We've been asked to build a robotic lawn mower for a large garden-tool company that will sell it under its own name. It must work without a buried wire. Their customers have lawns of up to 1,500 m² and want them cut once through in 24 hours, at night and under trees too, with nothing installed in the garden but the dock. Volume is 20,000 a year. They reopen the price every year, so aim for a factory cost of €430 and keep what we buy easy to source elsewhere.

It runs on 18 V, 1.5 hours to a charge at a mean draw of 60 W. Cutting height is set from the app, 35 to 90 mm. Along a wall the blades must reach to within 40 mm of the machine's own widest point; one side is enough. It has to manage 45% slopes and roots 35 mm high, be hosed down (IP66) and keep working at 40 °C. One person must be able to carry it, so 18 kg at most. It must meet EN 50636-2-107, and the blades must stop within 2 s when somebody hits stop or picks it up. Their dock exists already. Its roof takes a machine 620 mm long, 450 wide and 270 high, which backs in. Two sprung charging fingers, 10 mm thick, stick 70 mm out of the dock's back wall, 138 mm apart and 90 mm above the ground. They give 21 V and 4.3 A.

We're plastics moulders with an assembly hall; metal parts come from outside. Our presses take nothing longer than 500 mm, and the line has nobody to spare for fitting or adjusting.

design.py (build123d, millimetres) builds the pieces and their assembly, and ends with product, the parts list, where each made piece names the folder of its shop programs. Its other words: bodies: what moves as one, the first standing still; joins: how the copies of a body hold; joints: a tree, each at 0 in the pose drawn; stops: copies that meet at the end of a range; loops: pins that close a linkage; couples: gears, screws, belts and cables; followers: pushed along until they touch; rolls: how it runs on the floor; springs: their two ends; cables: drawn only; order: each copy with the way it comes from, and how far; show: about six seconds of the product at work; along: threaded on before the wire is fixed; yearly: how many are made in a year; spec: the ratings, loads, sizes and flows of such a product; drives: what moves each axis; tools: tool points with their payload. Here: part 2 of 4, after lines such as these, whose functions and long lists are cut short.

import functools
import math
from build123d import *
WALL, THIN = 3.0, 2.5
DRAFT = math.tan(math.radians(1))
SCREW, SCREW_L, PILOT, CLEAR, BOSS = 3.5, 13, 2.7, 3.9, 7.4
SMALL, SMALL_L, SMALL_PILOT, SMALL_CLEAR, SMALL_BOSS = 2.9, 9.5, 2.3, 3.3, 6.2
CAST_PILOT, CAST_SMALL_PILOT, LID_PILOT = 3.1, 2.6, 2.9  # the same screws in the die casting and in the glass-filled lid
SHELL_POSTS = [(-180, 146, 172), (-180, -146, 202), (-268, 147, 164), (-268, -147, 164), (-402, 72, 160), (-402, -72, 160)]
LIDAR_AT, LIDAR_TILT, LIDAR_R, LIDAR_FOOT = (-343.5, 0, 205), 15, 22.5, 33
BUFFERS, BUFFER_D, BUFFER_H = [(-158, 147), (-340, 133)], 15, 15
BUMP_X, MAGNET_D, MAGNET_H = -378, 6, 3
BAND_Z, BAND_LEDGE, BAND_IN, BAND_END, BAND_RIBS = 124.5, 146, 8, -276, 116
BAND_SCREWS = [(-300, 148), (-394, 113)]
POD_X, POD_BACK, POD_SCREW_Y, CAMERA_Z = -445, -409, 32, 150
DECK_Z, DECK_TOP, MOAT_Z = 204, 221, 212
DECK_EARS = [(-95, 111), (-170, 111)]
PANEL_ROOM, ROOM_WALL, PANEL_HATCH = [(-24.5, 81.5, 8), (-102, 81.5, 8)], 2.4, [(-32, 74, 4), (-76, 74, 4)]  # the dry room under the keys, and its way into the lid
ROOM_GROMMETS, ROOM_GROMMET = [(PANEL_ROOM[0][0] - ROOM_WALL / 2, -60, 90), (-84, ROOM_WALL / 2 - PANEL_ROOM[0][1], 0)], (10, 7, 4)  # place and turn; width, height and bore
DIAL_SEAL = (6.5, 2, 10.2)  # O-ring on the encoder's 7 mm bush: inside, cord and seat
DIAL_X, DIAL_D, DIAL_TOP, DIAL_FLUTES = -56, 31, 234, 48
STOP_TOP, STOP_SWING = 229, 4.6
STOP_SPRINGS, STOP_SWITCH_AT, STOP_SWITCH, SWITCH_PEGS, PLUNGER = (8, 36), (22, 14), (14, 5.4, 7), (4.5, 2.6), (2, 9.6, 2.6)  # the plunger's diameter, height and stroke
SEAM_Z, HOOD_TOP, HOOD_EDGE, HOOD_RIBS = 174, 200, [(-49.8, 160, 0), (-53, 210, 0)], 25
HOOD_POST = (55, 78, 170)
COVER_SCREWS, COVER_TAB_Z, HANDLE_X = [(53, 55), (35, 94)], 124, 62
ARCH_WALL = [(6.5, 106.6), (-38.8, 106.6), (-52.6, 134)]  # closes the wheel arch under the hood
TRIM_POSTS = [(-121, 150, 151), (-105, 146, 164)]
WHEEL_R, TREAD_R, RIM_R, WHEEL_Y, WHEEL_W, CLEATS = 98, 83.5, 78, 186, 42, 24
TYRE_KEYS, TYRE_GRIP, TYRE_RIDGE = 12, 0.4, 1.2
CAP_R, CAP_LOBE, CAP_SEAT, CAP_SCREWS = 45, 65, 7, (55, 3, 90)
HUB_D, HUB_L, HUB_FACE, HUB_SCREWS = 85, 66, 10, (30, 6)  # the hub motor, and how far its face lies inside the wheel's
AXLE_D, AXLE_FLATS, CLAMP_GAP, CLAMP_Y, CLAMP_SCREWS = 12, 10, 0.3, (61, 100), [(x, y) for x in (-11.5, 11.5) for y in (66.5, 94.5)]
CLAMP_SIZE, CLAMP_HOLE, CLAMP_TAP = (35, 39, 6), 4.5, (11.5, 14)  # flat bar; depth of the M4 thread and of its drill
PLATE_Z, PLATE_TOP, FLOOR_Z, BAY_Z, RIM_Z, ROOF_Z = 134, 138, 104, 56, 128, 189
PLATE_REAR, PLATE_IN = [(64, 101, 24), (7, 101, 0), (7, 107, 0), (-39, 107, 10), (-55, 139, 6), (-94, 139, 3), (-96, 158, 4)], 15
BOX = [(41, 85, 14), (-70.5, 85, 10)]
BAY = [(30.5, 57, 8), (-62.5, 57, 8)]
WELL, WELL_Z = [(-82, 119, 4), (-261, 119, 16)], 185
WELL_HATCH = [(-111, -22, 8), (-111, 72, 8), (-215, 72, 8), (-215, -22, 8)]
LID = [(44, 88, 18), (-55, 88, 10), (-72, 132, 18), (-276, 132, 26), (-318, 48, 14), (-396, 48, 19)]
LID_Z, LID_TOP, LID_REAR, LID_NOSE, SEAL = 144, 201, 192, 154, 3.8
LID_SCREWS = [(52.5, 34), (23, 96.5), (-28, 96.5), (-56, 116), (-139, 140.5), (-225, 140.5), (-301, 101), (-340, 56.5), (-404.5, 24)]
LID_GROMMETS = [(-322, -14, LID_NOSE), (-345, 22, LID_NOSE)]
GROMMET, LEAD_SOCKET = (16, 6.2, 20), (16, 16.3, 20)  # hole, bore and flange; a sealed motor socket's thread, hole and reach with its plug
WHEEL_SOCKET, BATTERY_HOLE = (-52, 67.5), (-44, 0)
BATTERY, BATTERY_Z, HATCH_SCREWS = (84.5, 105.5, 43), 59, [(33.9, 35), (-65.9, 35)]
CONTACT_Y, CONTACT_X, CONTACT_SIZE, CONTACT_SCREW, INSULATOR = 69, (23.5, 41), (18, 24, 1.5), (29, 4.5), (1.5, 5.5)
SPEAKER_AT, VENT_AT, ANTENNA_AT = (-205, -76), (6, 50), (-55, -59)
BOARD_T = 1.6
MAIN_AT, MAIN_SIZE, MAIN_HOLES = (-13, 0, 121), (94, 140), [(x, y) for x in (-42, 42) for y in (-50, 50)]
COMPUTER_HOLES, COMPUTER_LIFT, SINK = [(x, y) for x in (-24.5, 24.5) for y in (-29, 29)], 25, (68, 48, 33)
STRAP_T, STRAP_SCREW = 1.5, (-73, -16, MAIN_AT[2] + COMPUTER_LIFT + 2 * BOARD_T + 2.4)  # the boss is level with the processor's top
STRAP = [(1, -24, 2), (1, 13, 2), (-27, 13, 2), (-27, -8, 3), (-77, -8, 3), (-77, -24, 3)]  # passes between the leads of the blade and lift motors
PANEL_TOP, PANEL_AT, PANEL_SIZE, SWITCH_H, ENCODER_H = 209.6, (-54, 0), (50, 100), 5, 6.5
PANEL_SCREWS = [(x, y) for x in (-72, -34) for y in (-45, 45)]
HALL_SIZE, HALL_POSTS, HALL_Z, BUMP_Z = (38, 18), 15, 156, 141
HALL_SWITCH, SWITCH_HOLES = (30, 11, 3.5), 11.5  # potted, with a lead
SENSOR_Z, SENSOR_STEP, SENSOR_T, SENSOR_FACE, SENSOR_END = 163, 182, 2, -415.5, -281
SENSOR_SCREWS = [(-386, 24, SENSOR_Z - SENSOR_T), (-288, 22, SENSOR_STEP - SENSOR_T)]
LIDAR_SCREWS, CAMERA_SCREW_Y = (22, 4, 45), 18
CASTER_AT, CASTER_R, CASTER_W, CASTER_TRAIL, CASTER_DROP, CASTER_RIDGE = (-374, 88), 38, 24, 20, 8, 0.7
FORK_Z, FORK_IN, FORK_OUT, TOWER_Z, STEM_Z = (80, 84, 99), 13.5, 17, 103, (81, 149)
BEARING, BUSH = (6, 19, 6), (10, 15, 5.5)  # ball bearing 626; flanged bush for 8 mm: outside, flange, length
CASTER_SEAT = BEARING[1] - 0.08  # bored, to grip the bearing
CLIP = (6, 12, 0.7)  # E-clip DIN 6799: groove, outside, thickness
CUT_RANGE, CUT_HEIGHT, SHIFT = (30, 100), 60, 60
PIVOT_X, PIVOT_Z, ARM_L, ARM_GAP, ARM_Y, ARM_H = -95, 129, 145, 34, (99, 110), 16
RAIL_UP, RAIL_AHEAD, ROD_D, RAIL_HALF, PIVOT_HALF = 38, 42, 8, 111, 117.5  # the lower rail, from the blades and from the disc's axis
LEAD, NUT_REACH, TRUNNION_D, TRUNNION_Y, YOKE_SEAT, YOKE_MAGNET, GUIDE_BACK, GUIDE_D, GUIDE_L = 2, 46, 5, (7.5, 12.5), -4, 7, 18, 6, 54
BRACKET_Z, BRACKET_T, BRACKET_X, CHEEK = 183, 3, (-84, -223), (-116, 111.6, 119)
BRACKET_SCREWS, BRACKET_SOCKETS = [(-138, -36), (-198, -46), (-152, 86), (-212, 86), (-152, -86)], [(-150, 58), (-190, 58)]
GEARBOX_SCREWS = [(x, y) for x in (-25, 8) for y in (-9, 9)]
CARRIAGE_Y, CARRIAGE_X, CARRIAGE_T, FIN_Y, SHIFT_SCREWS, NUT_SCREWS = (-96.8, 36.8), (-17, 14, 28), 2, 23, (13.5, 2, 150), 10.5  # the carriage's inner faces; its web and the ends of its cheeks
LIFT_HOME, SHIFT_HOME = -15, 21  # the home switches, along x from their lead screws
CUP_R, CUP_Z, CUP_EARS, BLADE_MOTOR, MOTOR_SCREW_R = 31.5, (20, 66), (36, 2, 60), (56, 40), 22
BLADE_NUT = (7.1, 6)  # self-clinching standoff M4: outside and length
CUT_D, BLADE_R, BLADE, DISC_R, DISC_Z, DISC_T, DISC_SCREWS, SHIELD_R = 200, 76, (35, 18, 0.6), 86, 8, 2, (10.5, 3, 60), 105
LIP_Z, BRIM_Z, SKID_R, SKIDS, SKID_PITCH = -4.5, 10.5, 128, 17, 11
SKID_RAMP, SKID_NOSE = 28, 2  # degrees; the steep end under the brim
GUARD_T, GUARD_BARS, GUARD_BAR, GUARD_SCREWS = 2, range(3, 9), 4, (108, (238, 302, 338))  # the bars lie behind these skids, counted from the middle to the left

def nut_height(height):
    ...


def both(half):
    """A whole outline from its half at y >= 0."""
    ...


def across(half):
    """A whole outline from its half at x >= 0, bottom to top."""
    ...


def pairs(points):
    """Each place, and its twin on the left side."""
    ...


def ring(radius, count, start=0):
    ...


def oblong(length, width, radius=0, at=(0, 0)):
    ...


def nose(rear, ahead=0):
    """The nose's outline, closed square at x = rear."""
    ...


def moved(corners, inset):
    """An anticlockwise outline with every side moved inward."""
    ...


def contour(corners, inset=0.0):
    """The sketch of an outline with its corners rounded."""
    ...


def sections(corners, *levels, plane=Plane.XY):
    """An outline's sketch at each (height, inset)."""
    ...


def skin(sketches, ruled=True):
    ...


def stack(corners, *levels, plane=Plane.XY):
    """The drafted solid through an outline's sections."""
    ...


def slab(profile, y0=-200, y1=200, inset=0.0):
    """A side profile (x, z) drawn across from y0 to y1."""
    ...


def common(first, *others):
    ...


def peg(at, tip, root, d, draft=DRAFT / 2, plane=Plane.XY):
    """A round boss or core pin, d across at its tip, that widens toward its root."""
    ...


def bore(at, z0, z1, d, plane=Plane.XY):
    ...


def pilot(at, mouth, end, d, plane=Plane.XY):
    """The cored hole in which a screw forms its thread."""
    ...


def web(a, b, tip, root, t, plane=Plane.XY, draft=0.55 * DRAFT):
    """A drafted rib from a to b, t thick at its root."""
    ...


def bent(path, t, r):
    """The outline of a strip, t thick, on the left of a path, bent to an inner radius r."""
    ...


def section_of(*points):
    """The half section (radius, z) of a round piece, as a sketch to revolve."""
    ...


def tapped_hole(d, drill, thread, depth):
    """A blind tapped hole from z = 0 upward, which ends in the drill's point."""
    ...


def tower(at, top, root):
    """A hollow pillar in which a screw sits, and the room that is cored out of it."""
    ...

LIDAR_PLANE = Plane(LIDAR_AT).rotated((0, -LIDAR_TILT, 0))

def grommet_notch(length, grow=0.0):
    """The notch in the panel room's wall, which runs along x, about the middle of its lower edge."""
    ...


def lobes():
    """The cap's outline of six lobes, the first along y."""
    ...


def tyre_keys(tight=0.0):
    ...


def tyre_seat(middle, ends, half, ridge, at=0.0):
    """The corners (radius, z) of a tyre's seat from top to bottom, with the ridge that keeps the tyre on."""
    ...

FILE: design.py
def make_rim():
    seat = -HUB_FACE
    ribs = [web((HUB_D / 2 + 1, 0), (RIM_R - 2, 0), seat - 14, -1, 2.4).rotate(Axis.Z, 15 + 30 * k) for k in range(12)]
    spigot = peg((0, 0), seat - 7, seat + 1, HUB_D + 5) - bore((0, 0), seat - 8, seat + 2, HUB_D + 0.3)  # centres the hub motor
    with BuildPart() as rim:
        revolve(section_of((0, 0), *tyre_seat(RIM_R, RIM_R - 0.2, WHEEL_W / 2, TYRE_RIDGE, -WHEEL_W / 2), (0, -WHEEL_W)))
        add(tyre_keys())
        add(peg((0, 0), -3.5, -WHEEL_W - 1, 2 * RIM_R - 8, 0.011).cut(stack(lobes(), (seat, -3.3), (0, -3.6)), spigot, *ribs), mode=Mode.SUBTRACT)
        loft(sections(lobes(), (-CAP_SEAT, -0.3), (1, -0.9)), ruled=True, mode=Mode.SUBTRACT)
        add([*[bore(p, seat, 0, 4.4) for p in ring(*HUB_SCREWS)], *[bore(p, seat, 0, SMALL_CLEAR) for p in ring(*CAP_SCREWS)]], mode=Mode.SUBTRACT)
    return rim.part


def cap_body(wall=0.0):
    crown = peg((0, 0), 4.5 - wall, -1.5 - wall, 2 * CAP_R, 4) + bore((0, 0), -CAP_SEAT - wall, -1.5 - wall, 2 * CAP_R + 48)
    bar = stack(oblong(70, 33, 10, (19, 0)), (2 - wall, wall * 0.4 - 2.5), (7.5 - wall, wall * 0.4 + 3.5))
    return common(stack(lobes(), (-CAP_SEAT - wall, wall), (9, wall + 0.5)), crown + common(bar, peg((0, 0), 7.5 - wall, -wall, 2 * CAP_R, 1.3)))


def make_wheel_cap():
    accents = [stack(oblong(24, 3.4, 1, (0, 2.9 - CAP_LOBE)), (-1, 0), (1.4, 0.4)).rotate(Axis.Z, a) for a in (-60, 0, 60)]
    with BuildPart() as cap:
        add(cap_body())
        add(accents)
        add(cap_body(THIN).cut(*[peg(p, -CAP_SEAT, 5, SMALL_BOSS) for p in ring(*CAP_SCREWS)]), mode=Mode.SUBTRACT)
        add([pilot(p, -CAP_SEAT, 0.1, SMALL_PILOT) for p in ring(*CAP_SCREWS)], mode=Mode.SUBTRACT)
    return cap.part


CLAMP_HOLES = [(x, y - sum(CLAMP_Y) / 2) for x, y in CLAMP_SCREWS]


def make_axle_clamp():
    """Bears on the axle with its face at z = 0, and draws it into the tub's seat across a gap."""
    with BuildPart() as clamp:
        Box(*CLAMP_SIZE, align=(Align.CENTER, Align.CENTER, Align.MAX))
        with Locations(*CLAMP_HOLES):
            Hole(CLAMP_HOLE / 2)
    return clamp.part


# ---------------------------------------------------------------- chassis

def plate_plan():
    return both([*PLATE_REAR, *moved(nose(-60), PLATE_IN)[1:4]])


HALL_SCREWS = [(BUMP_X, y, BUMP_Z) for y in (HALL_POSTS, -HALL_POSTS)]
CASTER_SCREWS = [(x, y + dy, HALL_Z) for x, y in pairs([CASTER_AT]) for dy in (SWITCH_HOLES, -SWITCH_HOLES)]
SEAT_Z = WHEEL_R - AXLE_D / 2 + CLAMP_GAP
MAIN_SCREWS = [(MAIN_AT[0] + x, y) for x, y in MAIN_HOLES]
CONTACT_SCREWS = pairs([(CONTACT_SCREW[0], CONTACT_Y + dy) for dy in (-CONTACT_SCREW[1], CONTACT_SCREW[1])])
TOWERS = [*SHELL_POSTS, *pairs(TRIM_POSTS), *pairs([HOOD_POST])]
CORED_HOLES = [*[(p, p[2], CLEAR) for p in TOWERS], *[(p, PLATE_TOP, CLEAR + 0.5) for p in pairs(LID_SCREWS)], *[(p, PLATE_TOP + THIN, 4.4) for p in pairs(BUFFERS)],  # place, upper end and size there
               (BATTERY_HOLE, FLOOR_Z + WALL, 18), *[(p, FLOOR_Z + WALL, LEAD_SOCKET[1]) for p in pairs([WHEEL_SOCKET])], *[(p, FLOOR_Z + WALL, INSULATOR[1]) for p in CONTACT_SCREWS]]


def axle_seat(side):
    """The block on a hub motor's axle, and its slot for the 12 mm axle with 10 mm flats."""
    middle, length = (0, side * sum(CLAMP_Y) / 2), CLAMP_Y[1] - CLAMP_Y[0]
    block = stack(oblong(16.4, length, 0, middle), (SEAT_Z, 0.2), (FLOOR_Z, 0.05)) + stack(oblong(16.4, length, 0, middle), (FLOOR_Z, 0.05), (PLATE_Z + 1, -0.4))
    bosses = [peg((x, side * y), SEAT_Z, PLATE_Z + 1, 8.6, 0.8 * DRAFT) for x, y in CLAMP_SCREWS]
    seat = bore((0, WHEEL_R), -side * (CLAMP_Y[0] - 1), -side * (CLAMP_Y[1] + 1), AXLE_D, Plane.XZ) + stack(oblong(14, length + 2, 0, middle), (SEAT_Z - 1, 0), (WHEEL_R, 0))
    slot = common(seat, stack(oblong(AXLE_FLATS + 0.1, length + 4, 0, middle), (SEAT_Z - 1, -0.25), (FLOOR_Z + 1, 0.08)))
    core = stack(oblong(9, 10, 2, (0, side * (CLAMP_Y[1] - 9))), (WHEEL_R, 0), (PLATE_Z, 0.9))
    return block + bosses - slot - core


def make_chassis_tub():
    floor, casters, (front, side) = FLOOR_Z + WALL, pairs([CASTER_AT]), CASTER_AT
    towers = [tower(p, p[2], PLATE_Z + 0.5) for p in TOWERS]
    grid = [((-336, -112), (-336, 112)), *[((-336, y), (-408, y)) for y in (-side, -42, 42, side)], *[((front, 42 * s), (front, 112 * s)) for s in (1, -1)]]  # clear of the skids and of the bump magnet's arm
    low = [((-282, -150), (-282, 150)), *[((-98, y), (-282, y)) for y in (-130, 130)], *[((-282, y), (-336, y)) for y in (-side, -42, 42, side)]]
    ribs = [*[web(a, b, TOWER_Z + 1, PLATE_Z + 1, 4.2, draft=1.5 * DRAFT) for a, b in grid], *[web(a, b, PLATE_Z - 9, PLATE_Z + 1, WALL, draft=2 * DRAFT) for a, b in low]]
    arch = stack(bent(ARCH_WALL, 3.6, 8), (PLATE_TOP - 1, 0), (SEAM_Z - 0.6, 0.8))
    # the guard behind the blades and on their right
    guard = stack(both(WELL), (BAY_Z, -4.6), (PLATE_Z + 1, -6)) - stack(both(WELL), (BAY_Z - 1, -2.5), (PLATE_Z + 2, -0.9))
    guard = common(guard, stack([(-60, -112, 0), (-60, 130, 0), (-244, 130, 0), (-244, 100, 0), (-90, 100, 0), (-90, -112, 0)], (BAY_Z, 1), (PLATE_Z + 1, -0.5)))
    with BuildPart() as tub:
        loft(sections(plate_plan(), (RIM_Z, 0.2), (PLATE_TOP, 0)), ruled=True)
        add([stack(plate_plan(), (RIM_Z - 1, WALL - 0.1), (PLATE_Z, WALL + 0.1)), slab([(-99, 120, 0), (80, 120, 0), (80, PLATE_Z, 0), (-92, PLATE_Z, 0)])], mode=Mode.SUBTRACT)
        # electronics box, battery bay, cutter well and the seal's groove
        loft(sections(both(BOX), (FLOOR_Z, 0.6), (PLATE_Z + 1, 0)), ruled=True)
        add(stack(both(BAY), (BAY_Z, 0.6), (FLOOR_Z + 1, 0)) - stack(both(BAY), (BAY_Z - 1, 2.7), (FLOOR_Z + 2, 3.9)))
        loft(sections(both(WELL), (PLATE_Z + 1, -WALL - 0.9), (ROOF_Z - 4, -WALL - 0.1), (ROOF_Z, 0.5)), ruled=True)
        add(stack(both(LID), (PLATE_TOP - 1, -3), (LID_Z - 0.5, -2.85)).cut(stack(both(LID), (PLATE_TOP - 2, 6), (LID_Z, 5.85)), stack(both(LID), (PLATE_TOP, -1), (LID_Z, -1.12)) - stack(both(LID), (PLATE_TOP - 1, 4), (LID_Z + 1, 4.12))))
        add([guard, arch, arch.mirror(Plane.XZ), axle_seat(1), axle_seat(-1)])
        add([stack(both(BOX), (floor, WALL + 0.9), (PLATE_TOP + 1, WALL + 0.05)), stack(both(WELL), (PLATE_Z - 1, -1), (WELL_Z - 2.5, 0), (WELL_Z, 2.2))], mode=Mode.SUBTRACT)
        # ribs, towers and bosses
        add([*ribs, *[solid for solid, _ in towers], *[peg(p, TOWER_Z, PLATE_Z + 1, 16.2) for p in casters], *[peg(p, PLATE_TOP + THIN, PLATE_TOP - 1, BUFFER_D + 5, 0.1) for p in pairs(BUFFERS)]])
        add([*[peg(p, BAND_Z + WALL, PLATE_Z + 1, BOSS) for p in pairs(BAND_SCREWS)], *[peg(p, PLATE_TOP + 2.5, PLATE_TOP - 1, BOSS) for p in pairs(BAND_SCREWS)],
             *[peg(p, COVER_TAB_Z, PLATE_Z + 1, BOSS) for p in pairs(COVER_SCREWS)], *[peg(p, BAY_Z - 2, FLOOR_Z + 1, BOSS + 0.4) for p in pairs(HATCH_SCREWS)],
             *[web((x, y), (x - math.copysign(5.4, x), y), BAY_Z + 0.5, FLOOR_Z + 0.5, 6.6) for x, y in pairs(HATCH_SCREWS)],
             *[peg(p, FLOOR_Z + 7, floor - 1, BOSS) for p in pairs(CLAMP_SCREWS[::2])], *[peg(p, MAIN_AT[2], floor - 1, SMALL_BOSS) for p in MAIN_SCREWS],
             *[peg(p, p[2], PLATE_TOP - 1, SMALL_BOSS) for p in HALL_SCREWS + CASTER_SCREWS + [STRAP_SCREW]], web(STRAP_SCREW, (-80, STRAP_SCREW[1]), STRAP_SCREW[2] - 1, PLATE_TOP - 1, 5), *[peg(p, PLATE_Z - 3.5, PLATE_Z + 1, SMALL_BOSS) for p in HALL_SCREWS],
             *[peg(p, BRACKET_Z + 12.5, ROOF_Z - 1, BOSS) for p in BRACKET_SCREWS], *[peg(p, BRACKET_Z, WELL_Z + 1, BOSS) for p in BRACKET_SCREWS]])
        # openings and holes
        add([stack(WELL_HATCH, (WELL_Z - 1, 0), (ROOF_Z + 1, 0.1)), *[room for _, room in towers],
             *[peg(p, PLATE_TOP, PLATE_Z - 1, BUFFER_D + 1, 0.2) for p in pairs(BUFFERS)], *[bore(p, TOWER_Z, PLATE_TOP, BUSH[0]) for p in casters]], mode=Mode.SUBTRACT)
        add([*[peg(p, z, z - (PLATE_TOP - PLATE_Z), d, 1.5 * DRAFT) for p, z, d in CORED_HOLES], *[pilot(p, BAND_Z + WALL, PLATE_TOP + 0.3, CAST_PILOT) for p in pairs(BAND_SCREWS)],
             *[pilot(p, COVER_TAB_Z, COVER_TAB_Z + 10.8, CAST_PILOT) for p in pairs(COVER_SCREWS)], *[pilot(p, BAY_Z - 2, BAY_Z + 9, CAST_PILOT) for p in pairs(HATCH_SCREWS)],
             *[Pos(*p, SEAT_Z) * tapped_hole(4, 3.3, *CLAMP_TAP) for p in pairs(CLAMP_SCREWS)], *[pilot(p, BRACKET_Z, BRACKET_Z + 10.6, CAST_PILOT) for p in BRACKET_SCREWS],
             *[pilot(p, MAIN_AT[2], MAIN_AT[2] - 8.6, CAST_SMALL_PILOT) for p in MAIN_SCREWS], *[pilot(p, p[2], p[2] - 8.6, CAST_SMALL_PILOT) for p in HALL_SCREWS + CASTER_SCREWS + [STRAP_SCREW]]], mode=Mode.SUBTRACT)
    return tub.part


def lid_body(wall=0.0):
    """The lid's outer body, or with a wall the room under it."""
    roof = LID_TOP - wall / 3
    side = [(-420, 120, 0), (60, 120, 0), (60, 168, 0), (22, LID_REAR, 0), (-58, LID_REAR, 0), (-70, roof, 0), (-232, roof, 0), (-272, 190, 0), (-296, LID_NOSE, 0), (-420, LID_NOSE, 0)]
    body = common(stack(both(LID), (LID_Z - 2 * wall, wall - 0.1), (185 - 0.41 * wall, wall + 0.7), (LID_TOP + 1 - 0.41 * wall, wall + 14.8)), slab(side, inset=wall))
    body += stack(both(PANEL_ROOM), (178, wall - 2.9), (roof - wall, wall - 2.5))  # the panel gasket's land
    return body + stack(oblong(104, 44, 8, (-168, 0)), (LID_TOP - 9, wall - 0.4), (BRACKET_Z + 30 - wall, wall + 0.4))  # over the lift motor


def make_chassis_lid():
    screws, ears, posts = pairs(LID_SCREWS), pairs(DECK_EARS), pairs(SENSOR_SCREWS)
    tongue = PLATE_TOP + 0.76 * SEAL
    with BuildPart() as lid:
        add(lid_body())
        add(stack(both(LID), (tongue, 0.3), (LID_Z + 1, 0.1)))
        add([stack(both(LID), (LID_Z, -4), (LID_Z + WALL, -3.9)), *[peg(p, LID_Z + WALL, LID_Z, 11.4, DRAFT) for p in screws]])
        add([*[peg(p, PLATE_TOP, LID_Z + 1, BOSS) for p in screws], *[peg(p, PLATE_TOP + 12, LID_Z + 1, BOSS) for p in screws], *[peg(p, DECK_Z, LID_TOP - 2, BOSS + 1) for p in ears], *[peg(p, p[2], LID_NOSE - 1, BOSS) for p in posts]])
        add(lid_body(WALL).cut(*[peg(p, DECK_Z - 13, LID_TOP, BOSS) for p in ears], *[peg(p, p[2] - 13.5, LID_NOSE, BOSS) for p in posts[:2]]), mode=Mode.SUBTRACT)
        loft(sections(both(PANEL_HATCH), (LID_TOP - 5, -0.2), (LID_TOP, 0)), ruled=True, mode=Mode.SUBTRACT)
        add([*[pilot(p, PLATE_TOP, PLATE_TOP + 9.8, LID_PILOT) for p in screws], *[pilot(p, DECK_Z, DECK_Z - 10.6, LID_PILOT) for p in ears], *[pilot(p, p[2], p[2] - depth, LID_PILOT) for p, depth in zip(posts, (11.6, 11.6, 14.4, 14.4))],
             *[bore(p, p[2] - WALL, p[2], GROMMET[0]) for p in LID_GROMMETS], bore(VENT_AT, LID_REAR - WALL, LID_REAR, 6)], mode=Mode.SUBTRACT)
    return lid.part


def make_lid_seal():
    levels = ((0, 0.9), (SEAL / 2, 0), (SEAL, 0.9))
    with BuildPart() as seal:
        loft(sections(both(LID), *[(z, WALL / 2 - SEAL / 2 + edge) for z, edge in levels]), ruled=True)
        loft(sections(both(LID), *[(z, WALL / 2 + SEAL / 2 - edge) for z, edge in levels]), ruled=True, mode=Mode.SUBTRACT)
    return seal.part


def make_battery_hatch():
    top, middle = BAY_Z - 2, (BAY[0][0] + BAY[1][0]) / 2
    with BuildPart() as hatch:
        add([stack(both(BAY), (top - WALL, -1.8), (top, -2)), *[peg(p, top - WALL, top, 11, DRAFT) for p in pairs(HATCH_SCREWS)]])
        add(stack(both(BAY), (top - 1, 4.4), (BATTERY_Z, 4.6)) - stack(both(BAY), (top - 2, 6.6), (BATTERY_Z + 1, 6.4)))
        add([web((middle - 41, y), (middle + 41, y), BATTERY_Z, top - 1, 1.9) for y in (-26, 0, 26)])
        add([bore(p, top - WALL, top, CLEAR) for p in pairs(HATCH_SCREWS)], mode=Mode.SUBTRACT)
    return hatch.part


def make_hatch_gasket():
    with BuildPart() as gasket:
        with BuildSketch():
            add(contour(both(BAY), -1.5))
            add(contour(both(BAY), 4.3), mode=Mode.SUBTRACT)
            with Locations(*pairs(HATCH_SCREWS)):
                Circle(BOSS / 2 + 0.5, mode=Mode.SUBTRACT)
        extrude(amount=3)
    return gasket.part


def make_well_gasket():
    with BuildPart() as gasket:
        extrude(contour(WELL_HATCH, -7), 3)
        extrude(contour(WELL_HATCH), 3, mode=Mode.SUBTRACT)
    return gasket.part


def make_panel_gasket():
    with BuildPart() as gasket:
        extrude(contour(both(PANEL_ROOM), -2), 4)
        extrude(contour(both(PANEL_ROOM), ROOM_WALL + 2.6), 4, mode=Mode.SUBTRACT)
    return gasket.part


def make_battery_pad():
    with BuildPart() as pad:
        extrude(contour(oblong(40, 80, 4)), 3)
    return pad.part


def make_contact_insulator():
    """Seats on z = 0; the sleeves of two meet in the tub's floor."""
    t, hole = INSULATOR
    places = ring(CONTACT_SCREW[1], 2, 90)
    with BuildPart() as insulator:
        loft(sections(oblong(10, CONTACT_SIZE[0], 3), (0, 0), (t, 0.05)), ruled=True)
        add([peg(p, 0.1 - WALL / 2, 0, hole - 0.2) for p in places])
        add([bore(p, -WALL, t, 3.2) for p in places], mode=Mode.SUBTRACT)
    return insulator.part


CONTACT_PATH = [(CONTACT_X[1], -CONTACT_SIZE[1]), (CONTACT_X[1], 0), (CONTACT_X[0], 0)]


def make_charging_contact():
    width, _, t = CONTACT_SIZE
    with BuildPart() as contact:
        add(slab(bent(CONTACT_PATH, t, t), -width / 2, width / 2))
        with Locations(*pairs([CONTACT_SCREW])):
            Hole(1.6)
    return contact.part


def sensor_path():
    """The sensor bracket's upper face, from the rear foot over the lidar's slope to the camera's flange."""
    foot, slope = LIDAR_PLANE.offset(-LIDAR_FOOT).origin, math.tan(math.radians(LIDAR_TILT))
    return [(SENSOR_END, SENSOR_STEP), *[(foot.X + (z - foot.Z) / slope, z) for z in (SENSOR_STEP, SENSOR_Z)], (SENSOR_FACE, SENSOR_Z), (SENSOR_FACE, CAMERA_Z - 10)]


SENSOR_HALF, SENSOR_EARS = 30, (37, CAMERA_Z + 3)
SENSOR_HOLES = [(side * y, z) for y, z in ((POD_SCREW_Y, CAMERA_Z - 4), (CAMERA_SCREW_Y, CAMERA_Z)) for side in (1, -1)]


def make_sensor_bracket():
    foot = LIDAR_PLANE.offset(-LIDAR_FOOT)
    with BuildPart() as bracket:
        add(slab(bent(sensor_path(), SENSOR_T, SENSOR_T), -SENSOR_HALF, SENSOR_HALF))
        extrude(Plane.YZ.offset(SENSOR_FACE) * contour(across([(SENSOR_EARS[0], CAMERA_Z - 10, 2), (*SENSOR_EARS, 2)])), SENSOR_T)
        add([*[bore(p, p[2] - 1, p[2] + 3, CLEAR) for p in pairs(SENSOR_SCREWS)], *[bore(p, 1, -3, 3.4, foot) for p in ring(*LIDAR_SCREWS)], bore((0, 0), 1, -3, 20, foot),
             *[bore(p, SENSOR_FACE - 1, SENSOR_FACE + 3, 3.4, Plane.YZ) for p in SENSOR_HOLES], bore((0, CAMERA_Z - 1), SENSOR_FACE - 1, SENSOR_FACE + 3, 9, Plane.YZ)], mode=Mode.SUBTRACT)
    return bracket.part


ELECTRODE = [(0, -7), (1.2, -7), (1.5, -6.6), (1.5, 0), (2.5, 0), (2.5, 0.8), (2.1, 1.2), (0, 1.2)]


def make_rain_electrode():
    with BuildPart() as pin:
        revolve(section_of(*ELECTRODE))
    return pin.part


def sink_profile(fins=9):
    width, _, height = SINK
    sides = [p for k in range(fins) for x in [width / 2 - k * (width - 2) / (fins - 1)] for p in ((x, 4), (x - 0.3, height), (x - 1.7, height), (x - 2, 4))]
    return [(width / 2, 0), *sides, (-width / 2, 0)]


def make_heat_sink():
    with BuildPart() as sink:
        add(slab([(x, z, 0) for x, z in sink_profile()], -SINK[1] / 2, SINK[1] / 2))
    return sink.part


def make_heat_strap():
    """Lies on z = 0, between the processor and its heat sink, and leads heat to the tub."""
    with BuildPart() as strap:
        extrude(contour(STRAP), STRAP_T)
        add(bore(STRAP_SCREW, 0, STRAP_T, SMALL_CLEAR), mode=Mode.SUBTRACT)
    return strap.part


def circuit_board(size, holes, radius):
    with BuildPart() as board:
        extrude(contour(oblong(*size, radius)), BOARD_T)
        with Locations(*holes):
            Hole(1.6)
    return board.part


def make_main_board():
    return circuit_board(MAIN_SIZE, MAIN_HOLES + COMPUTER_HOLES, 4)


def make_panel_board():
    with BuildPart() as board:
        add(circuit_board(PANEL_SIZE, [(x - PANEL_AT[0], y) for x, y in PANEL_SCREWS], 3))
        with BuildSketch(), Locations(*[(DIAL_X - PANEL_AT[0] + x, 0) for x in (-5.6, 5.6)]):
            SlotOverall(2.8, 1.5, rotation=90)  # for the encoder's two lugs
        extrude(amount=BOARD_T, mode=Mode.SUBTRACT)
    return board.part


def make_hall_board():
    return circuit_board(HALL_SIZE, ring(HALL_POSTS, 2), 2)


STOP_SPRING = (0.7, 8, STOP_TOP - THIN - HOOD_TOP, 32)  # wire, outside, fitted and free length


def make_stop_spring():
    wire, outside, fitted, _ = STOP_SPRING
    with BuildPart() as spring:
        revolve(section_of((outside / 2 - wire, 0), (outside / 2, 0), (outside / 2, fitted), (outside / 2 - wire, fitted)))
    return spring.part


# ---------------------------------------------------------------- casters

def make_caster_fork():
    """About its swivel axis, at its height in the mower."""
    under, top, neck = FORK_Z
    side = [(-10.5, under - 4, 0), (CASTER_TRAIL - 6, CASTER_R - 10, 8), (CASTER_TRAIL + 10, CASTER_R - 10, 8), (CASTER_TRAIL + 12, top, 0), (-11, top, 0)]
    lean = (top - CASTER_R) * 0.009
    with BuildPart() as fork:
        add(slab(side, -20, 20))
        loft(sections(oblong(80, 2 * FORK_OUT), (CASTER_R - 12, 0.11), (top, -lean)), ruled=True, mode=Mode.INTERSECT)
        loft(sections(oblong(90, 2 * FORK_IN), (CASTER_R - 12, -0.11), (under, lean)), ruled=True, mode=Mode.SUBTRACT)
        add(peg((0, 0), neck, top - 1, 14.6))
        add(common(Compound([web((0, 0), (CASTER_TRAIL + 9, y), neck - 2, top - 1, 2.6) for y in (-13, 13)]), slab([(0, under, 0), (CASTER_TRAIL + 10, under, 0), (CASTER_TRAIL + 10, top + 1, 0), (4, neck - 2.5, 0), (0, neck - 2.5, 0)])))
        add([bore((0, 0), under - 1, neck, ROD_D - 0.1), bore((CASTER_TRAIL, CASTER_R), -20, 20, BEARING[0] + 0.2, Plane.XZ)], mode=Mode.SUBTRACT)
    return fork.part


def rod_section(z0, z1, grooves=(), d=ROD_D - 0.04):
    """The half section of a chamfered rod with grooves for E-clips, each given by its lower flank."""
    r, root = d / 2, CLIP[0] / 2
    return [(0, z0), (r - 0.5, z0), (r, z0 + 0.5), *[p for z in grooves for p in ((r, z), (root, z), (root, z + GROOVE), (r, z + GROOVE))], (r, z1 - 0.5), (r - 0.5, z1), (0, z1)]


GROOVE = CLIP[2] + 0.05
STEM_CLIP = PLATE_TOP + 1 + CASTER_DROP


def stem_section():
    points, neck = rod_section(*STEM_Z, [STEM_CLIP]), FORK_Z[2]
    return [*points[:3], (points[2][0], neck), (6, neck), (6, TOWER_Z - 1), (points[2][0], TOWER_Z - 1), *points[3:]]


def make_caster_stem():
    with BuildPart() as stem:
        revolve(section_of(*stem_section()))
    return stem.part


def make_caster_wheel():
    half, seat, rim = CASTER_W / 2, CASTER_SEAT / 2, CASTER_R - 5
    side = [(seat, half - BEARING[2]), (seat, half - 0.3), (seat + 0.3, half), (seat + 2.7, half), (seat + 2.9, 1.5), (rim - 3.2, 1.5), (rim - 3, half)]
    with BuildPart() as wheel:
        revolve(section_of((seat - 1.1, 0), (seat - 1, half - BEARING[2]), *side, *tyre_seat(rim, rim - 0.1, half, CASTER_RIDGE), *[(r, -z) for r, z in side[::-1]], (seat - 1, BEARING[2] - half)))
    return wheel.part


def make_caster_tyre():
    half, rim = CASTER_W / 2, CASTER_R - 5
    with BuildPart() as tyre:
        with BuildSketch(Plane.XZ):
            with BuildLine():
                Polyline((CASTER_R - 2.5, half), *tyre_seat(rim - 0.4, rim - 0.3, half, CASTER_RIDGE), (CASTER_R - 2.5, -half))
                for side in (1, -1):
                    TangentArc((CASTER_R, 0), (CASTER_R - 2.5, side * half), tangent=(-0.03, side))
            make_face()
        revolve()
    return tyre.part

# ---------------------------------------------------------------- cutter lift and shift

SCREW_X = PIVOT_X - NUT_REACH
BRACKET_PATH = [(CHEEK[1] + BRACKET_T, CHEEK[2]), (CHEEK[1] + BRACKET_T, BRACKET_Z), (-CHEEK[1] - BRACKET_T, BRACKET_Z), (-CHEEK[1] - BRACKET_T, CHEEK[2])]
BRACKET_HALF = 100
BRACKET_HOLES = [*[(p, 4) for p in BRACKET_SCREWS], *[(p, LEAD_SOCKET[1]) for p in BRACKET_SOCKETS], *[((SCREW_X + x, y), 3.4) for x, y in GEARBOX_SCREWS], ((SCREW_X, 0), 11), ((SCREW_X + GUIDE_BACK, 0), 3.2)]
LIFT_HOME_SCREWS = [(SCREW_X + LIFT_HOME, y) for y in (SWITCH_HOLES, -SWITCH_HOLES)]


def make_lift_bracket():
    rear, front = BRACKET_X
    with BuildPart() as bracket:
        extrude(Plane.YZ.offset(CHEEK[0]) * contour(bent(BRACKET_PATH, BRACKET_T, BRACKET_T)), rear - CHEEK[0])
        extrude(Plane.XY.offset(BRACKET_Z - BRACKET_T) * contour(both([(rear, BRACKET_HALF, 0), (front, BRACKET_HALF, 6)])), BRACKET_T)
        add([*[bore(p, BRACKET_Z - 4, BRACKET_Z + 1, d) for p, d in BRACKET_HOLES + [(p, 3) for p in LIFT_HOME_SCREWS]], *[bore((PIVOT_X, PIVOT_Z + k * ARM_GAP), -120, 120, ROD_D + 0.1, Plane.XZ) for k in (0, 1)]], mode=Mode.SUBTRACT)
    return bracket.part


def yoke_slot(length):
    """The open slot in which the yoke's trunnions slide, drafted toward its mouth."""
    end, half = 4.5 - NUT_REACH, TRUNNION_D / 2 + 0.08
    mouth = half + length * DRAFT * 0.6
    return slab([(end, -half, 1), (end, half, 1), (end - length, mouth, 0), (end - length, -mouth, 0)], -TRUNNION_Y[1] - 1, TRUNNION_Y[1] + 1)


def between_eyes():
    """The room between an arm's eyes, whose inner faces are drafted."""
    return stack(oblong(3 * ARM_L, 2 * ARM_Y[0]), (-ARM_H, -0.4), (0, 0), (ARM_H, -0.4))


def make_lift_arm():
    """Level, about its pivot; the fork in the middle takes the yoke's trunnions, and each eye a bush."""
    (inner, outer), (gap, fork) = ARM_Y, TRUNNION_Y
    half, tip = ARM_H / 2, -NUT_REACH - 11
    plan = both([(-6, inner + 0.3, 0), (-3, inner + 0.3, 0), (-3, outer - 0.3, 0), (3 - ARM_L, outer - 0.3, 0), (3 - ARM_L, inner + 0.3, 0), (-54, inner + 0.3, 10), (-33, 78, 10), (-33, 19, 4), (-39, fork, 3), (tip, fork, 0), (tip, gap, 0), (-18.5, gap, 3)])
    pockets = [oblong(24.5, 5, 1.5, (-68.5 - 27.5 * k, (inner + outer) / 2)) for k in range(3)]
    pockets += [[(-9.5, 81, 1.5), (-9.5, outer - 3, 1.5), (-53, outer - 3, 1.5), (-53, inner + 2, 1.5), (-31, 81, 1.5)], *[oblong(20, 20, 1.5, (-19.5, y)) for y in (68, 45)], oblong(20, 21, 1.5, (-19.5, 21.5))]
    pockets += [[(x, -y, r) for x, y, r in pocket[::-1]] for pocket in pockets] + [oblong(5.5, 16, 1.5, (-12.25, 0))]
    with BuildPart() as arm:
        loft(sections(plan, (-half + 0.5, 0.2), (0, 0), (half - 0.5, 0.2)), ruled=True)
        add([bore((x, 0), side * inner, side * outer, ARM_H, Plane.XZ) - between_eyes() for x in (0, -ARM_L) for side in (1, -1)])
        add([stack(oblong(2.6, outer - inner - 0.6, 0, (half - 1.2, side * (inner + outer) / 2)), (-2, 0.03), (0, 0), (2, 0.03)) for side in (1, -1)])  # lands for the gate
        add([stack(pocket, (side * 1.5, 0.4), (side * (half + 1), -0.05)) for pocket in pockets for side in (1, -1)], mode=Mode.SUBTRACT)
        add([*[bore((x, 0), side * inner, side * outer, BUSH[0], Plane.XZ) for x in (0, -ARM_L) for side in (1, -1)], yoke_slot(20)], mode=Mode.SUBTRACT)
    return arm.part


GUIDE_END = BRACKET_Z - BRACKET_T - GUIDE_L


def make_lift_nut():
    """Under the yoke, about the yoke's trunnions; its sleeve meets the guide's head at the lowest cut."""
    low = GUIDE_END - nut_height(CUT_RANGE[0])
    with BuildPart() as nut:
        add([peg((0, 0), low, YOKE_SEAT, 13.8), peg((GUIDE_BACK, 0), low, YOKE_SEAT, 11), web((5, 0), (GUIDE_BACK - 4, 0), low + 1, YOKE_SEAT, 3.5)])
        add([bore((0, 0), low, YOKE_SEAT, 8), peg((GUIDE_BACK, 0), YOKE_SEAT, low, GUIDE_D + 0.2)], mode=Mode.SUBTRACT)  # Tr8 x 2
    return nut.part


def make_lift_yoke():
    """Lies on the lift nut, so that the cutter head rides up over an obstacle; its magnet trips the home switch just before its sleeve meets the bracket."""
    high = BRACKET_Z - BRACKET_T - nut_height(CUT_RANGE[1])
    with BuildPart() as yoke:
        add([*[peg((0, 0), z, 0, 14) for z in (YOKE_SEAT, 6)], *[peg((GUIDE_BACK, 0), z, 0, 11) for z in (YOKE_SEAT, high)], *[web((5, 0), (GUIDE_BACK - 4, 0), z, 0, WALL) for z in (YOKE_SEAT, 5)]])
        add(bore((0, 0), -TRUNNION_Y[1], TRUNNION_Y[1], TRUNNION_D, Plane.XZ))
        add([peg((LIFT_HOME, 0), YOKE_MAGNET, 0, MAGNET_D + 4), web((-5, 0), (LIFT_HOME + 4, 0), 5, 0, WALL)])
        add([bore((LIFT_HOME, 0), YOKE_MAGNET - MAGNET_H, YOKE_MAGNET, MAGNET_D - 0.1), peg((LIFT_HOME, 0), 0, YOKE_MAGNET, 4.4)], mode=Mode.SUBTRACT)
        add([*[peg((0, 0), 0, z, 8.4) for z in (YOKE_SEAT, 6)], *[peg((GUIDE_BACK, 0), 0, z, GUIDE_D + 0.2) for z in (YOKE_SEAT, high)]], mode=Mode.SUBTRACT)
    return yoke.part


GUIDE_SECTION = [(1.5, 0), (GUIDE_D / 2 - 0.4, 0), (GUIDE_D / 2, -0.4), (GUIDE_D / 2, -GUIDE_L), (4.5, -GUIDE_L), (4.5, -GUIDE_L - 3), (0, -GUIDE_L - 3), (0, -9.7), (1.25, -9), (1.25, -6), (1.5, -6)]


def make_nut_guide():
    with BuildPart() as guide:
        revolve(section_of(*GUIDE_SECTION))
    return guide.part


PIVOT_GROOVES = [-CHEEK[1] - BRACKET_T - 0.1 - GROOVE, CHEEK[1] + BRACKET_T + 0.1]
RAIL_GROOVES = [CARRIAGE_Y[1] + CARRIAGE_T + 0.05, ARM_Y[0] - 0.2 - GROOVE]


def make_pivot_rod():
    with BuildPart() as rod:
        revolve(section_of(*rod_section(-PIVOT_HALF, PIVOT_HALF, PIVOT_GROOVES)))
    return rod.part


def make_rail():
    with BuildPart() as rail:
        revolve(section_of(*rod_section(-RAIL_HALF, RAIL_HALF, RAIL_GROOVES)))
    return rail.part


CARRIAGE_PATH = [(CARRIAGE_X[1], CARRIAGE_Y[0]), (CARRIAGE_X[0], CARRIAGE_Y[0]), (CARRIAGE_X[0], CARRIAGE_Y[1]), (CARRIAGE_X[2], CARRIAGE_Y[1])]
CARRIAGE_HALF, CARRIAGE_TAB, RAIL_HOLES, SCREW_HOLE = ARM_GAP / 2 + 9, 17, ring(ARM_GAP / 2, 2, 90), 8.6
SHIFT_HOME_SCREWS = [(SHIFT_HOME, z) for z in (SWITCH_HOLES, -SWITCH_HOLES)]


def make_carriage():
    """About the shift screw. Its cheeks hold both rails, the shift motor and the home switch; its web keeps the clippings off them."""
    left, right, end = *CARRIAGE_Y, CARRIAGE_X[1]
    with BuildPart() as carriage:
        extrude(Plane.XY.offset(-CARRIAGE_HALF) * contour(bent(CARRIAGE_PATH, CARRIAGE_T, CARRIAGE_T)), 2 * CARRIAGE_HALF)
        add([slab(oblong(20, 20, CARRIAGE_T, (end + 10, side * (CARRIAGE_TAB + 10)))) for side in (1, -1)], mode=Mode.SUBTRACT)
        add([bore(p, 3 - left, -right - 3, ROD_D + 0.2, Plane.XZ) for p in RAIL_HOLES], mode=Mode.SUBTRACT)
        add([bore(p, 1 - right, -right - 3, d, Plane.XZ) for p, d in (((0, 0), SCREW_HOLE), *[(p, 3) for p in ring(*SHIFT_SCREWS) + SHIFT_HOME_SCREWS])], mode=Mode.SUBTRACT)  # M3
    return carriage.part


STOP_RING = (15, ROD_D + 1, CARRIAGE_Y[1] - FIN_Y - 1)  # outside, bore, length


def make_stop_ring():
    outside, inside, length = STOP_RING
    with BuildPart() as buffer:
        revolve(section_of((inside / 2, 0), (outside / 2, 0), (outside / 2, length), (inside / 2, length)))
    return buffer.part


NUT_D, NUT_Y, SHIFT_Z = 14.4, FIN_Y + 5, RAIL_UP + ARM_GAP / 2


def make_shift_nut():
    """Its flange seats on z = 0 and carries the magnet of the home switch."""
    front, rear = -NUT_SCREWS - 3.5, SHIFT_HOME + 4.8
    with BuildPart() as nut:
        loft(sections(oblong(rear - front, NUT_D + 0.6, 5, ((front + rear) / 2, 0)), (0, 0), (WALL, 0.1)), ruled=True)
        add(peg((0, 0), -9, 0, NUT_D - 0.4))
        add([bore((0, 0), -9, WALL, 8), bore((SHIFT_HOME, 0), 0, WALL, MAGNET_D - 0.1), *[bore(p, 0, WALL, SMALL_CLEAR) for p in ring(NUT_SCREWS, 2)]], mode=Mode.SUBTRACT)  # Tr8 x 2
    return nut.part


# ---------------------------------------------------------------- cutter head, about the disc's axis with the blades at z = 0

def between_fins():
    floor, rim = CUP_Z
    return skin([Pos(0, 0, z) * contour(oblong(140, 2 * y)) for z, y in ((floor, FIN_Y - 3), (rim, FIN_Y - 3.6), (rim + 20, FIN_Y - 3.3))])


def make_motor_cup():
    floor, rim = CUP_Z
    fin = [(-18, RAIL_UP - 10, 0), (-18, rim, 0), (-29, rim, 0), (-35, rim + 15, 2), (-50, rim + 15, 3), (-57, rim, 0), (-56, RAIL_UP - 10, 6)]
    ears, screws = ring(*CUP_EARS), [(-RAIL_AHEAD + x, SHIFT_Z) for x in (-NUT_SCREWS, NUT_SCREWS)]
    with BuildPart() as cup:
        add(slab(fin, -FIN_Y, FIN_Y) - between_fins())
        add([peg((0, 0), floor, rim, 2 * CUP_R - 1.2, 0.6 / (rim - floor)), *[peg(p, rim - 10, rim, SMALL_BOSS) for p in ears], *[web((0, 0), p, rim - 9, rim, THIN) for p in ears]])
        add([*[peg(p, -NUT_Y, 1 - FIN_Y, SMALL_BOSS, plane=Plane.XZ) for p in screws], *[peg(p, floor - 1, floor + 1, 8) for p in ring(MOTOR_SCREW_R, 3, 60)]])  # the pads let the motor's screws enter 4 mm
        add([peg((0, 0), floor + WALL, rim, BLADE_MOTOR[0] + 0.6, 0.6 / (rim - floor)), bore((0, 0), floor, floor + WALL, 32), *[bore(p, floor - 1, floor + WALL, 4.4) for p in ring(MOTOR_SCREW_R, 6)],
             *[pilot(p, rim, rim - 7.5, SMALL_PILOT) for p in ears], web((0, 20), (0, 36), rim - 7, rim + 1, 5.4)], mode=Mode.SUBTRACT)
        add([*[bore((-RAIL_AHEAD, RAIL_UP + k * ARM_GAP), -30, 30, BUSH[0], Plane.XZ) for k in (0, 1)], bore((-RAIL_AHEAD, SHIFT_Z), -30, 0, NUT_D, Plane.XZ), bore((-RAIL_AHEAD, SHIFT_Z), 0, 30, 10, Plane.XZ),
             *[bore(p, -NUT_Y, 7.2 - NUT_Y, SMALL_PILOT, Plane.XZ) for p in screws]], mode=Mode.SUBTRACT)
    return cup.part


def make_cup_cap():
    """Seats on z = 0."""
    ears = ring(*CUP_EARS)
    with BuildPart() as cap:
        add([peg((0, 0), WALL, 0, 2 * CUP_R + 1, DRAFT), *[peg(p, WALL, 0, 9, DRAFT) for p in ears]])
        add(peg((0, 0), -2.5, 1, BLADE_MOTOR[0] + 1.2) - peg((0, 0), 2, -3, BLADE_MOTOR[0] - 2.6) - web((0, 20), (0, 36), 0, -4, 6))
        add([bore(p, 0, WALL, SMALL_CLEAR) for p in ears], mode=Mode.SUBTRACT)
    return cap.part


GUARD_EARS = [p for angle in GUARD_SCREWS[1] for p in ring(GUARD_SCREWS[0], 1, angle)]
GUARD_SLOT = SKID_PITCH - GUARD_BAR
GUARD_SLOTS = [(side * SKID_PITCH / 2, side * math.sqrt((SHIELD_R - 5 - GUARD_SLOT / 2) ** 2 - y * y), y) for k in GUARD_BARS for y in [-(k + 0.5) * SKID_PITCH] for side in (1, -1)]  # the centres of their ends, and y


def guard_plan(grow=0.0):
    """The side guard's outline: the part of the shield's circle on the left, with an ear for each screw."""
    edge = GUARD_BAR / 2 - GUARD_BARS[0] * SKID_PITCH
    with BuildSketch() as plan:
        Circle(SHIELD_R - 0.4 + grow)
        with Locations((0, edge + grow)):
            Rectangle(3 * SHIELD_R, 2 * SHIELD_R, align=(Align.CENTER, Align.MAX), mode=Mode.INTERSECT)
        with Locations(*GUARD_EARS):
            Circle(4.8 + grow)
    return plan.sketch


def make_blade_shield():
    """Its lip reaches below the blades; in front the grass comes in between skids, which lift the head over an obstacle."""
    top, inner, half, low = CUP_Z[0], SHIELD_R - 2.6, (SKIDS - 1) / 2 * SKID_PITCH, LIP_Z - GUARD_T
    foot, knee = SHIELD_R + 0.2, SKID_R - SKID_NOSE
    ramp = Solid.revolve(section_of((inner + 0.1, low), (foot, low), (knee, low + (knee - foot) * math.tan(math.radians(SKID_RAMP))), (SKID_R - 0.4, BRIM_Z - 0.3), (SKID_R - 0.5, BRIM_Z + 1), (inner - 0.2, BRIM_Z + 1)), 360, Axis.Z)
    skids = common(Compound([web((-40, y), (-SKID_R - 2, y), low - 1, BRIM_Z + 1, 2.6) for y in (k * SKID_PITCH - half for k in range(SKIDS))]), ramp)
    brim = common(peg((0, 0), BRIM_Z + THIN, BRIM_Z, 2 * SKID_R - 0.2, 0.04), stack(oblong(100, 2 * half + 6, 0, (-90, 0)), (BRIM_Z, 0), (BRIM_Z + THIN, 0.1))) - bore((0, 0), 0, top, 2 * inner + 1)
    with BuildPart() as shield:
        revolve(section_of((16.5, top), (68, top), (inner, 13.6), (SHIELD_R - 0.1, BRIM_Z + 2), (SHIELD_R, BRIM_Z), (SHIELD_R - 0.2, LIP_Z), (inner, LIP_Z), (inner - 0.4, BRIM_Z), (67.6, top - WALL), (16.5, top - WALL)))
        loft(sections(oblong(80, 2 * half - 0.4, 0, (-80, 0)), (LIP_Z - 1, 0), (2, 0.1)), ruled=True, mode=Mode.SUBTRACT)
        add([brim, skids, *[peg(p, z, BRIM_Z, 7.4 - abs(z - BRIM_Z) * DRAFT) for p in GUARD_EARS for z in (LIP_Z, BRIM_Z + 2)]])
        extrude(Plane.XY.offset(LIP_Z) * guard_plan(0.3), -GUARD_T - 1, mode=Mode.SUBTRACT)
        add([*[bore(p, top - WALL, top, 4.4) for p in ring(MOTOR_SCREW_R, 3)], *[bore(p, top - WALL, top, 8.6) for p in ring(MOTOR_SCREW_R, 3, 60)], *[pilot(p, LIP_Z, BRIM_Z, SMALL_PILOT + 0.1) for p in GUARD_EARS]], mode=Mode.SUBTRACT)
    return shield.part


def make_side_guard():
    """Lies on z = 0. It travels under the blades on the side that they shift to; its 7 mm slots let the grass up and keep toes and fingers out."""
    with BuildPart() as guard:
        with BuildSketch():
            add(guard_plan())
            for start, end, y in GUARD_SLOTS:
                with Locations(((start + end) / 2, y)):
                    SlotCenterToCenter(abs(end - start), GUARD_SLOT, mode=Mode.SUBTRACT)
            with Locations(*GUARD_EARS):
                Circle(SMALL_CLEAR / 2, mode=Mode.SUBTRACT)
        extrude(amount=GUARD_T)
    return guard.part


HUB_Z = DISC_Z + DISC_T
HUB_SECTION = [(2.25, DISC_Z), (5.6, DISC_Z), (6, DISC_Z + 0.4), (6, HUB_Z), (15, HUB_Z), (15, HUB_Z + 7), (7, HUB_Z + 7), (7, HUB_Z + 12), (4, HUB_Z + 12), (4, HUB_Z), (2.25, HUB_Z)]


def make_disc_hub():
    with BuildPart() as hub:
        revolve(section_of(*HUB_SECTION))
        add([*[bore(p, HUB_Z, HUB_Z + 7, 4) for p in ring(*DISC_SCREWS)], bore((0, HUB_Z + 3.5), 2, 16, 4, Plane.YZ)], mode=Mode.SUBTRACT)  # M4
    return hub.part


def dish(inner, outer):
    """The disc's underside (radius, z), from its raised middle down to the blades."""
    return [(inner, DISC_Z), (26, DISC_Z), (45, 1), (outer, 1)]


def make_blade_disc():
    with BuildPart() as disc:
        revolve(Plane.XZ * contour(bent(dish(6.1, DISC_R), DISC_T, 6)))
        add([*[bore(p, 1, 1 + DISC_T, BLADE_NUT[0]) for p in ring(BLADE_R, 3)], *[bore(p, DISC_Z, HUB_Z, 4.4) for p in ring(*DISC_SCREWS)]], mode=Mode.SUBTRACT)
    return disc.part


BLADE_TIP = math.sqrt((CUT_D / 2) ** 2 - (BLADE[1] / 2) ** 2) - BLADE_R
BLADE_PLAN, BLADE_HOLE, BLADE_BEVEL = oblong(*BLADE[:2], 0, (BLADE_TIP - BLADE[0] / 2, 0)), 6.3, 20


def make_blade():
    """About its pivot; both long edges are ground."""
    length, width, t = BLADE
    run = t / math.tan(math.radians(BLADE_BEVEL))
    with BuildPart() as blade:
        extrude(Plane.YZ.offset(BLADE_TIP - length) * contour(across([(width / 2, 0, 0), (width / 2 - run, t, 0)])), length)
        Hole(BLADE_HOLE / 2)
    return blade.part


# ---------------------------------------------------------------- bought parts

def turned(*points):
    with BuildPart() as part:
        revolve(section_of(*points))
    return part.part


def sleeve(inside, outside, length):
    return turned((inside / 2, 0), (outside / 2, 0), (outside / 2, length), (inside / 2, length))


def screw(d, length, head, high, tip=0.12, shoulder=None):
    """A pan head screw with a cross recess; it bears on z = 0."""
    with BuildPart() as part:
        neck = [(shoulder[0] / 2, 0), (shoulder[0] / 2, -shoulder[1]), (d / 2, -shoulder[1])] if shoulder else [(d / 2, 0)]
        revolve(section_of((0, high), (0.32 * head, high), (head / 2, 0.5 * high), (head / 2, 0), *neck, (d / 2, tip * d - length), (d / 2 - min(tip, 0.4) * d, -length), (0, -length)))
        with BuildSketch(Plane.XY.offset(high)):
            Rectangle(0.5 * head, 0.2 * d)
            Rectangle(0.2 * d, 0.5 * head)
        extrude(amount=-0.55 * high, mode=Mode.SUBTRACT)
    return part.part


def hexagon(flats, length, d):
    """A nut or a standoff, standing on z = 0."""
    with BuildPart() as part:
        with BuildSketch():
            RegularPolygon(flats / 2, 6, major_radius=False)
            Circle(d / 2, mode=Mode.SUBTRACT)
        extrude(amount=length)
    return part.part


def pad(length, width, height, radius=1):
    with BuildPart() as part:
        extrude(contour(oblong(length, width, radius)), height)
    return part.part


def disc(d, height):
    return turned((0, 0), (d / 2, 0), (d / 2, height), (0, height))


def make_clip():
    """Open toward +x."""
    groove, outside, t = CLIP
    with BuildPart() as clip:
        with BuildSketch():
            Circle(outside / 2)
            Circle(groove / 2, mode=Mode.SUBTRACT)
            with Locations((outside / 2, 0)):
                Rectangle(outside, 0.87 * groove, mode=Mode.SUBTRACT)
        extrude(amount=t)
    return clip.part


def make_bush():
    """Its flange seats on z = 0; it is 0.06 larger than its seat, and its bore closes by as much, to 8.06."""
    seat, flange, length = BUSH
    r, inside = seat / 2 + 0.03, ROD_D / 2 + 0.06
    return turned((inside, 0.5), (inside + 0.5, 1), (flange / 2, 1), (flange / 2, 0), (r, 0), (r, 1.3 - length), (r - 0.3, 1 - length), (inside + 0.3, 1 - length), (inside, 1.3 - length))


def make_lead_socket():
    """Its sealed flange seats on z = 0; the motor's plug is drawn on it."""
    thread, _, reach = LEAD_SOCKET
    with BuildPart() as socket:
        revolve(section_of((0, 7), (thread / 2 - 0.8, 7), (thread / 2, 6.2), (thread / 2, 0), (10, 0), (10, -2), (7, -2), (7, 2 - reach), (5, -reach), (0, -reach)))
        Box(30, 19, 60, mode=Mode.INTERSECT)  # spanner flats
    return socket.part


def make_room_grommet():
    """Slides up into its notch, with a flange on each side of the wall."""
    _, height, inside = ROOM_GROMMET
    with BuildPart() as grommet:
        add(grommet_notch(ROOM_WALL + 2, 0.15))
        add([Pos(0, side * (ROOM_WALL / 2 + 0.5)) * grommet_notch(1, 1.2) for side in (1, -1)])
        add(bore((0, height / 2), -5, 5, inside, Plane.XZ), mode=Mode.SUBTRACT)
    return grommet.part


def make_dial_seal():
    inside, cord, _ = DIAL_SEAL
    with BuildPart() as seal:
        Torus((inside + cord) / 2, cord / 2)
    return seal.part


def make_hall_switch():
    with BuildPart() as switch:
        extrude(contour(oblong(*HALL_SWITCH[:2], 3)), HALL_SWITCH[2])
        with Locations(*ring(SWITCH_HOLES, 2)):
            Hole(1.6)
    return switch.part


def make_stop_switch():
    """Stands on z = 0, on two pegs."""
    (length, width, height), (d, _, stroke) = STOP_SWITCH, PLUNGER
    with BuildPart() as switch:
        extrude(contour(oblong(length, width, 0.5)), height)
        add([Pos(p) * turned((0, 0), (0, -THIN), (SWITCH_PEGS[1] / 2 - 0.3, -THIN), (SWITCH_PEGS[1] / 2, 0.3 - THIN), (SWITCH_PEGS[1] / 2, 0)) for p in ring(SWITCH_PEGS[0], 2)])
        add([bore((0, 0), 0.7, height, d + 0.06), bore((0, 0), 4.6 - stroke, 5.5, 3.6)], mode=Mode.SUBTRACT)
    return switch.part


def make_stop_plunger():
    r, top = PLUNGER[0] / 2, PLUNGER[1]
    return turned((0, 3.4), (r, 3.4), (r, 4.6), (1.6, 4.6), (1.6, 5.5), (r, 5.5), (r, top - 0.4), (0.3, top), (0, top))


def make_grommet():
    hole, inside, flange = (d / 2 for d in GROMMET)
    return turned((inside, 2), (flange, 2), (flange, 0), (hole, 0), (hole, -WALL), (hole + 0.7, -WALL), (hole - 0.5, -WALL - 2.5), (inside, -WALL - 2.5))


def make_mount_plate():
    """The steel end of a rubber mount, tapped M4."""
    return turned((2, 0), (BUFFER_D / 2, 0), (BUFFER_D / 2, 1.5), (3.5, 1.5), (3.5, 4), (2, 4))


def make_mount_rubber():
    end = [(0, 4), (3.5, 4), (3.5, 1.5), (BUFFER_D / 2, 1.5)]
    return turned(*end, *[(r, BUFFER_H - z) for r, z in end[::-1]])


def make_hub_motor_shell():
    """With its ring gear and both end covers, in the wheel's coordinates."""
    r, face, back = HUB_D / 2, -HUB_FACE, -HUB_FACE - HUB_L
    with BuildPart() as shell:
        revolve(section_of((0, face), (r - 1, face), (r, face - 1), (r, back + 8), (r - 6, back + 2), (16, back + 2), (15, back), (AXLE_D / 2 + 0.05, back), (AXLE_D / 2 + 0.05, back + 10), (r - 5, back + 10), (r - 5, face - 8), (AXLE_D / 2 + 0.05, face - 8), (AXLE_D / 2 + 0.05, face - 3), (0, face - 3)))
        add([bore(p, face, face - 7, 4) for p in ring(*HUB_SCREWS)], mode=Mode.SUBTRACT)
    return shell.part


def make_hub_motor_stator():
    """With its planet carrier and hollow axle; the lead leaves the axle sideways."""
    r, face, back = AXLE_D / 2, -HUB_FACE, -HUB_FACE - HUB_L
    inner, outer = (y - WHEEL_Y for y in CLAMP_Y)
    with BuildPart() as stator:
        revolve(section_of((0, face - 3.5), (r, face - 3.5), (r, face - 8.1), (10, face - 8.1), (10, face - 10), (31, face - 10), (31, face - 24), (HUB_D / 2 - 5.6, face - 26), (HUB_D / 2 - 5.6, back + 13), (10, back + 13), (10, back + 10.1), (r, back + 10.1), (r, inner - 3), (0, inner - 3)))
        add([Solid.make_box(3, 14, outer - inner, Plane((x, -7, inner))) for x in (AXLE_FLATS / 2, -AXLE_FLATS / 2 - 3)], mode=Mode.SUBTRACT)
    return stator.part


def make_blade_motor_stator():
    (d, length), face = BLADE_MOTOR, CUP_Z[0] + WALL
    with BuildPart() as stator:
        revolve(section_of((4.03, face), (d / 2, face), (d / 2, face + length - 2), (d / 2 - 2, face + length), (0, face + length), (0, face + length - 2), (4.03, face + length - 2), (4.03, face + length - 8), (17.5, face + length - 8), (17.5, face + 8), (4.03, face + 8)))
        add([bore(p, face, face + 4.6, 4) for p in ring(MOTOR_SCREW_R, 6)], mode=Mode.SUBTRACT)
    return stator.part


def make_blade_motor_rotor():
    length, face = BLADE_MOTOR[1], CUP_Z[0] + WALL
    with BuildPart() as rotor:
        revolve(section_of((2, HUB_Z), (3.7, HUB_Z), (3.99, HUB_Z + 0.3), (3.99, face + 8.1), (17, face + 8.1), (17, face + length - 8.1), (3.99, face + length - 8.1), (3.99, face + length - 3), (0, face + length - 3), (0, HUB_Z + 9), (2, HUB_Z + 9)))
        add(Solid.make_box(2, 8, 10, Plane((3.5, -4, HUB_Z))), mode=Mode.SUBTRACT)
    return rotor.part


def make_lift_motor():
    """A 46 x 32 worm gearbox that seats on z = 0, with its motor and encoder toward -x."""
    with BuildPart() as motor:
        extrude(contour(oblong(46, 32, 3, (-8.5, 0))), 25)
        add([bore((0, 12.5), -31.5, -62.5, 24.4, Plane.YZ), bore((0, 12.5), -62.5, -70.5, 22, Plane.YZ), bore((0, 0), 0, -0.8, 10)])
        add([bore((0, 0), -1, 20, 6.06), bore((0, 0), 5, 15, 20), *[bore(p, 0, 5, 3) for p in GEARBOX_SCREWS]], mode=Mode.SUBTRACT)
    return motor.part


def lead_screw(journal, length):
    """A gearmotor's output with its last gear, and the Tr8 x 2 screw toward -z."""
    return turned((0, 17), (journal / 2, 17), (journal / 2, 14.9), (8, 14.9), (8, 5.1), (journal / 2, 5.1), (journal / 2, -1), (4, -1.5), (4, 0.8 - length), (3.2, -length), (0, -length))


SHIFT_EARS = [(x, -z) for x, z in ring(*SHIFT_SCREWS)]


def make_shift_motor():
    with BuildPart() as motor:
        revolve(section_of((2.03, 0), (10, 0), (10, 20), (9.6, 20), (9.6, 45), (9, 45), (9, 52), (0, 52), (0, 18), (2.03, 18), (2.03, 15), (8.3, 15), (8.3, 5), (2.03, 5)))
        with BuildSketch():
            SlotCenterToCenter(2 * SHIFT_SCREWS[0], 6.6, rotation=-SHIFT_SCREWS[2])  # flange
            Circle(9, mode=Mode.SUBTRACT)
            with Locations(*SHIFT_EARS):
                Circle(1.6, mode=Mode.SUBTRACT)
        extrude(amount=3)
    return motor.part


def make_lidar():
    """The dome's base lies at z = 0."""
    with BuildPart() as lidar:
        with BuildSketch(Plane.XZ):
            with BuildLine():
                Polyline((11.5, 19.3), (0, 19.3), (0, -LIDAR_FOOT), (28, -LIDAR_FOOT), (28, -16), (LIDAR_R, -12), (LIDAR_R, 0))
                TangentArc((LIDAR_R, 0), (11.5, 19.3), tangent=(0, 1))
            make_face()
        revolve()
        add([bore(p, -LIDAR_FOOT, 6 - LIDAR_FOOT, 3) for p in ring(*LIDAR_SCREWS)], mode=Mode.SUBTRACT)
    return lidar.part
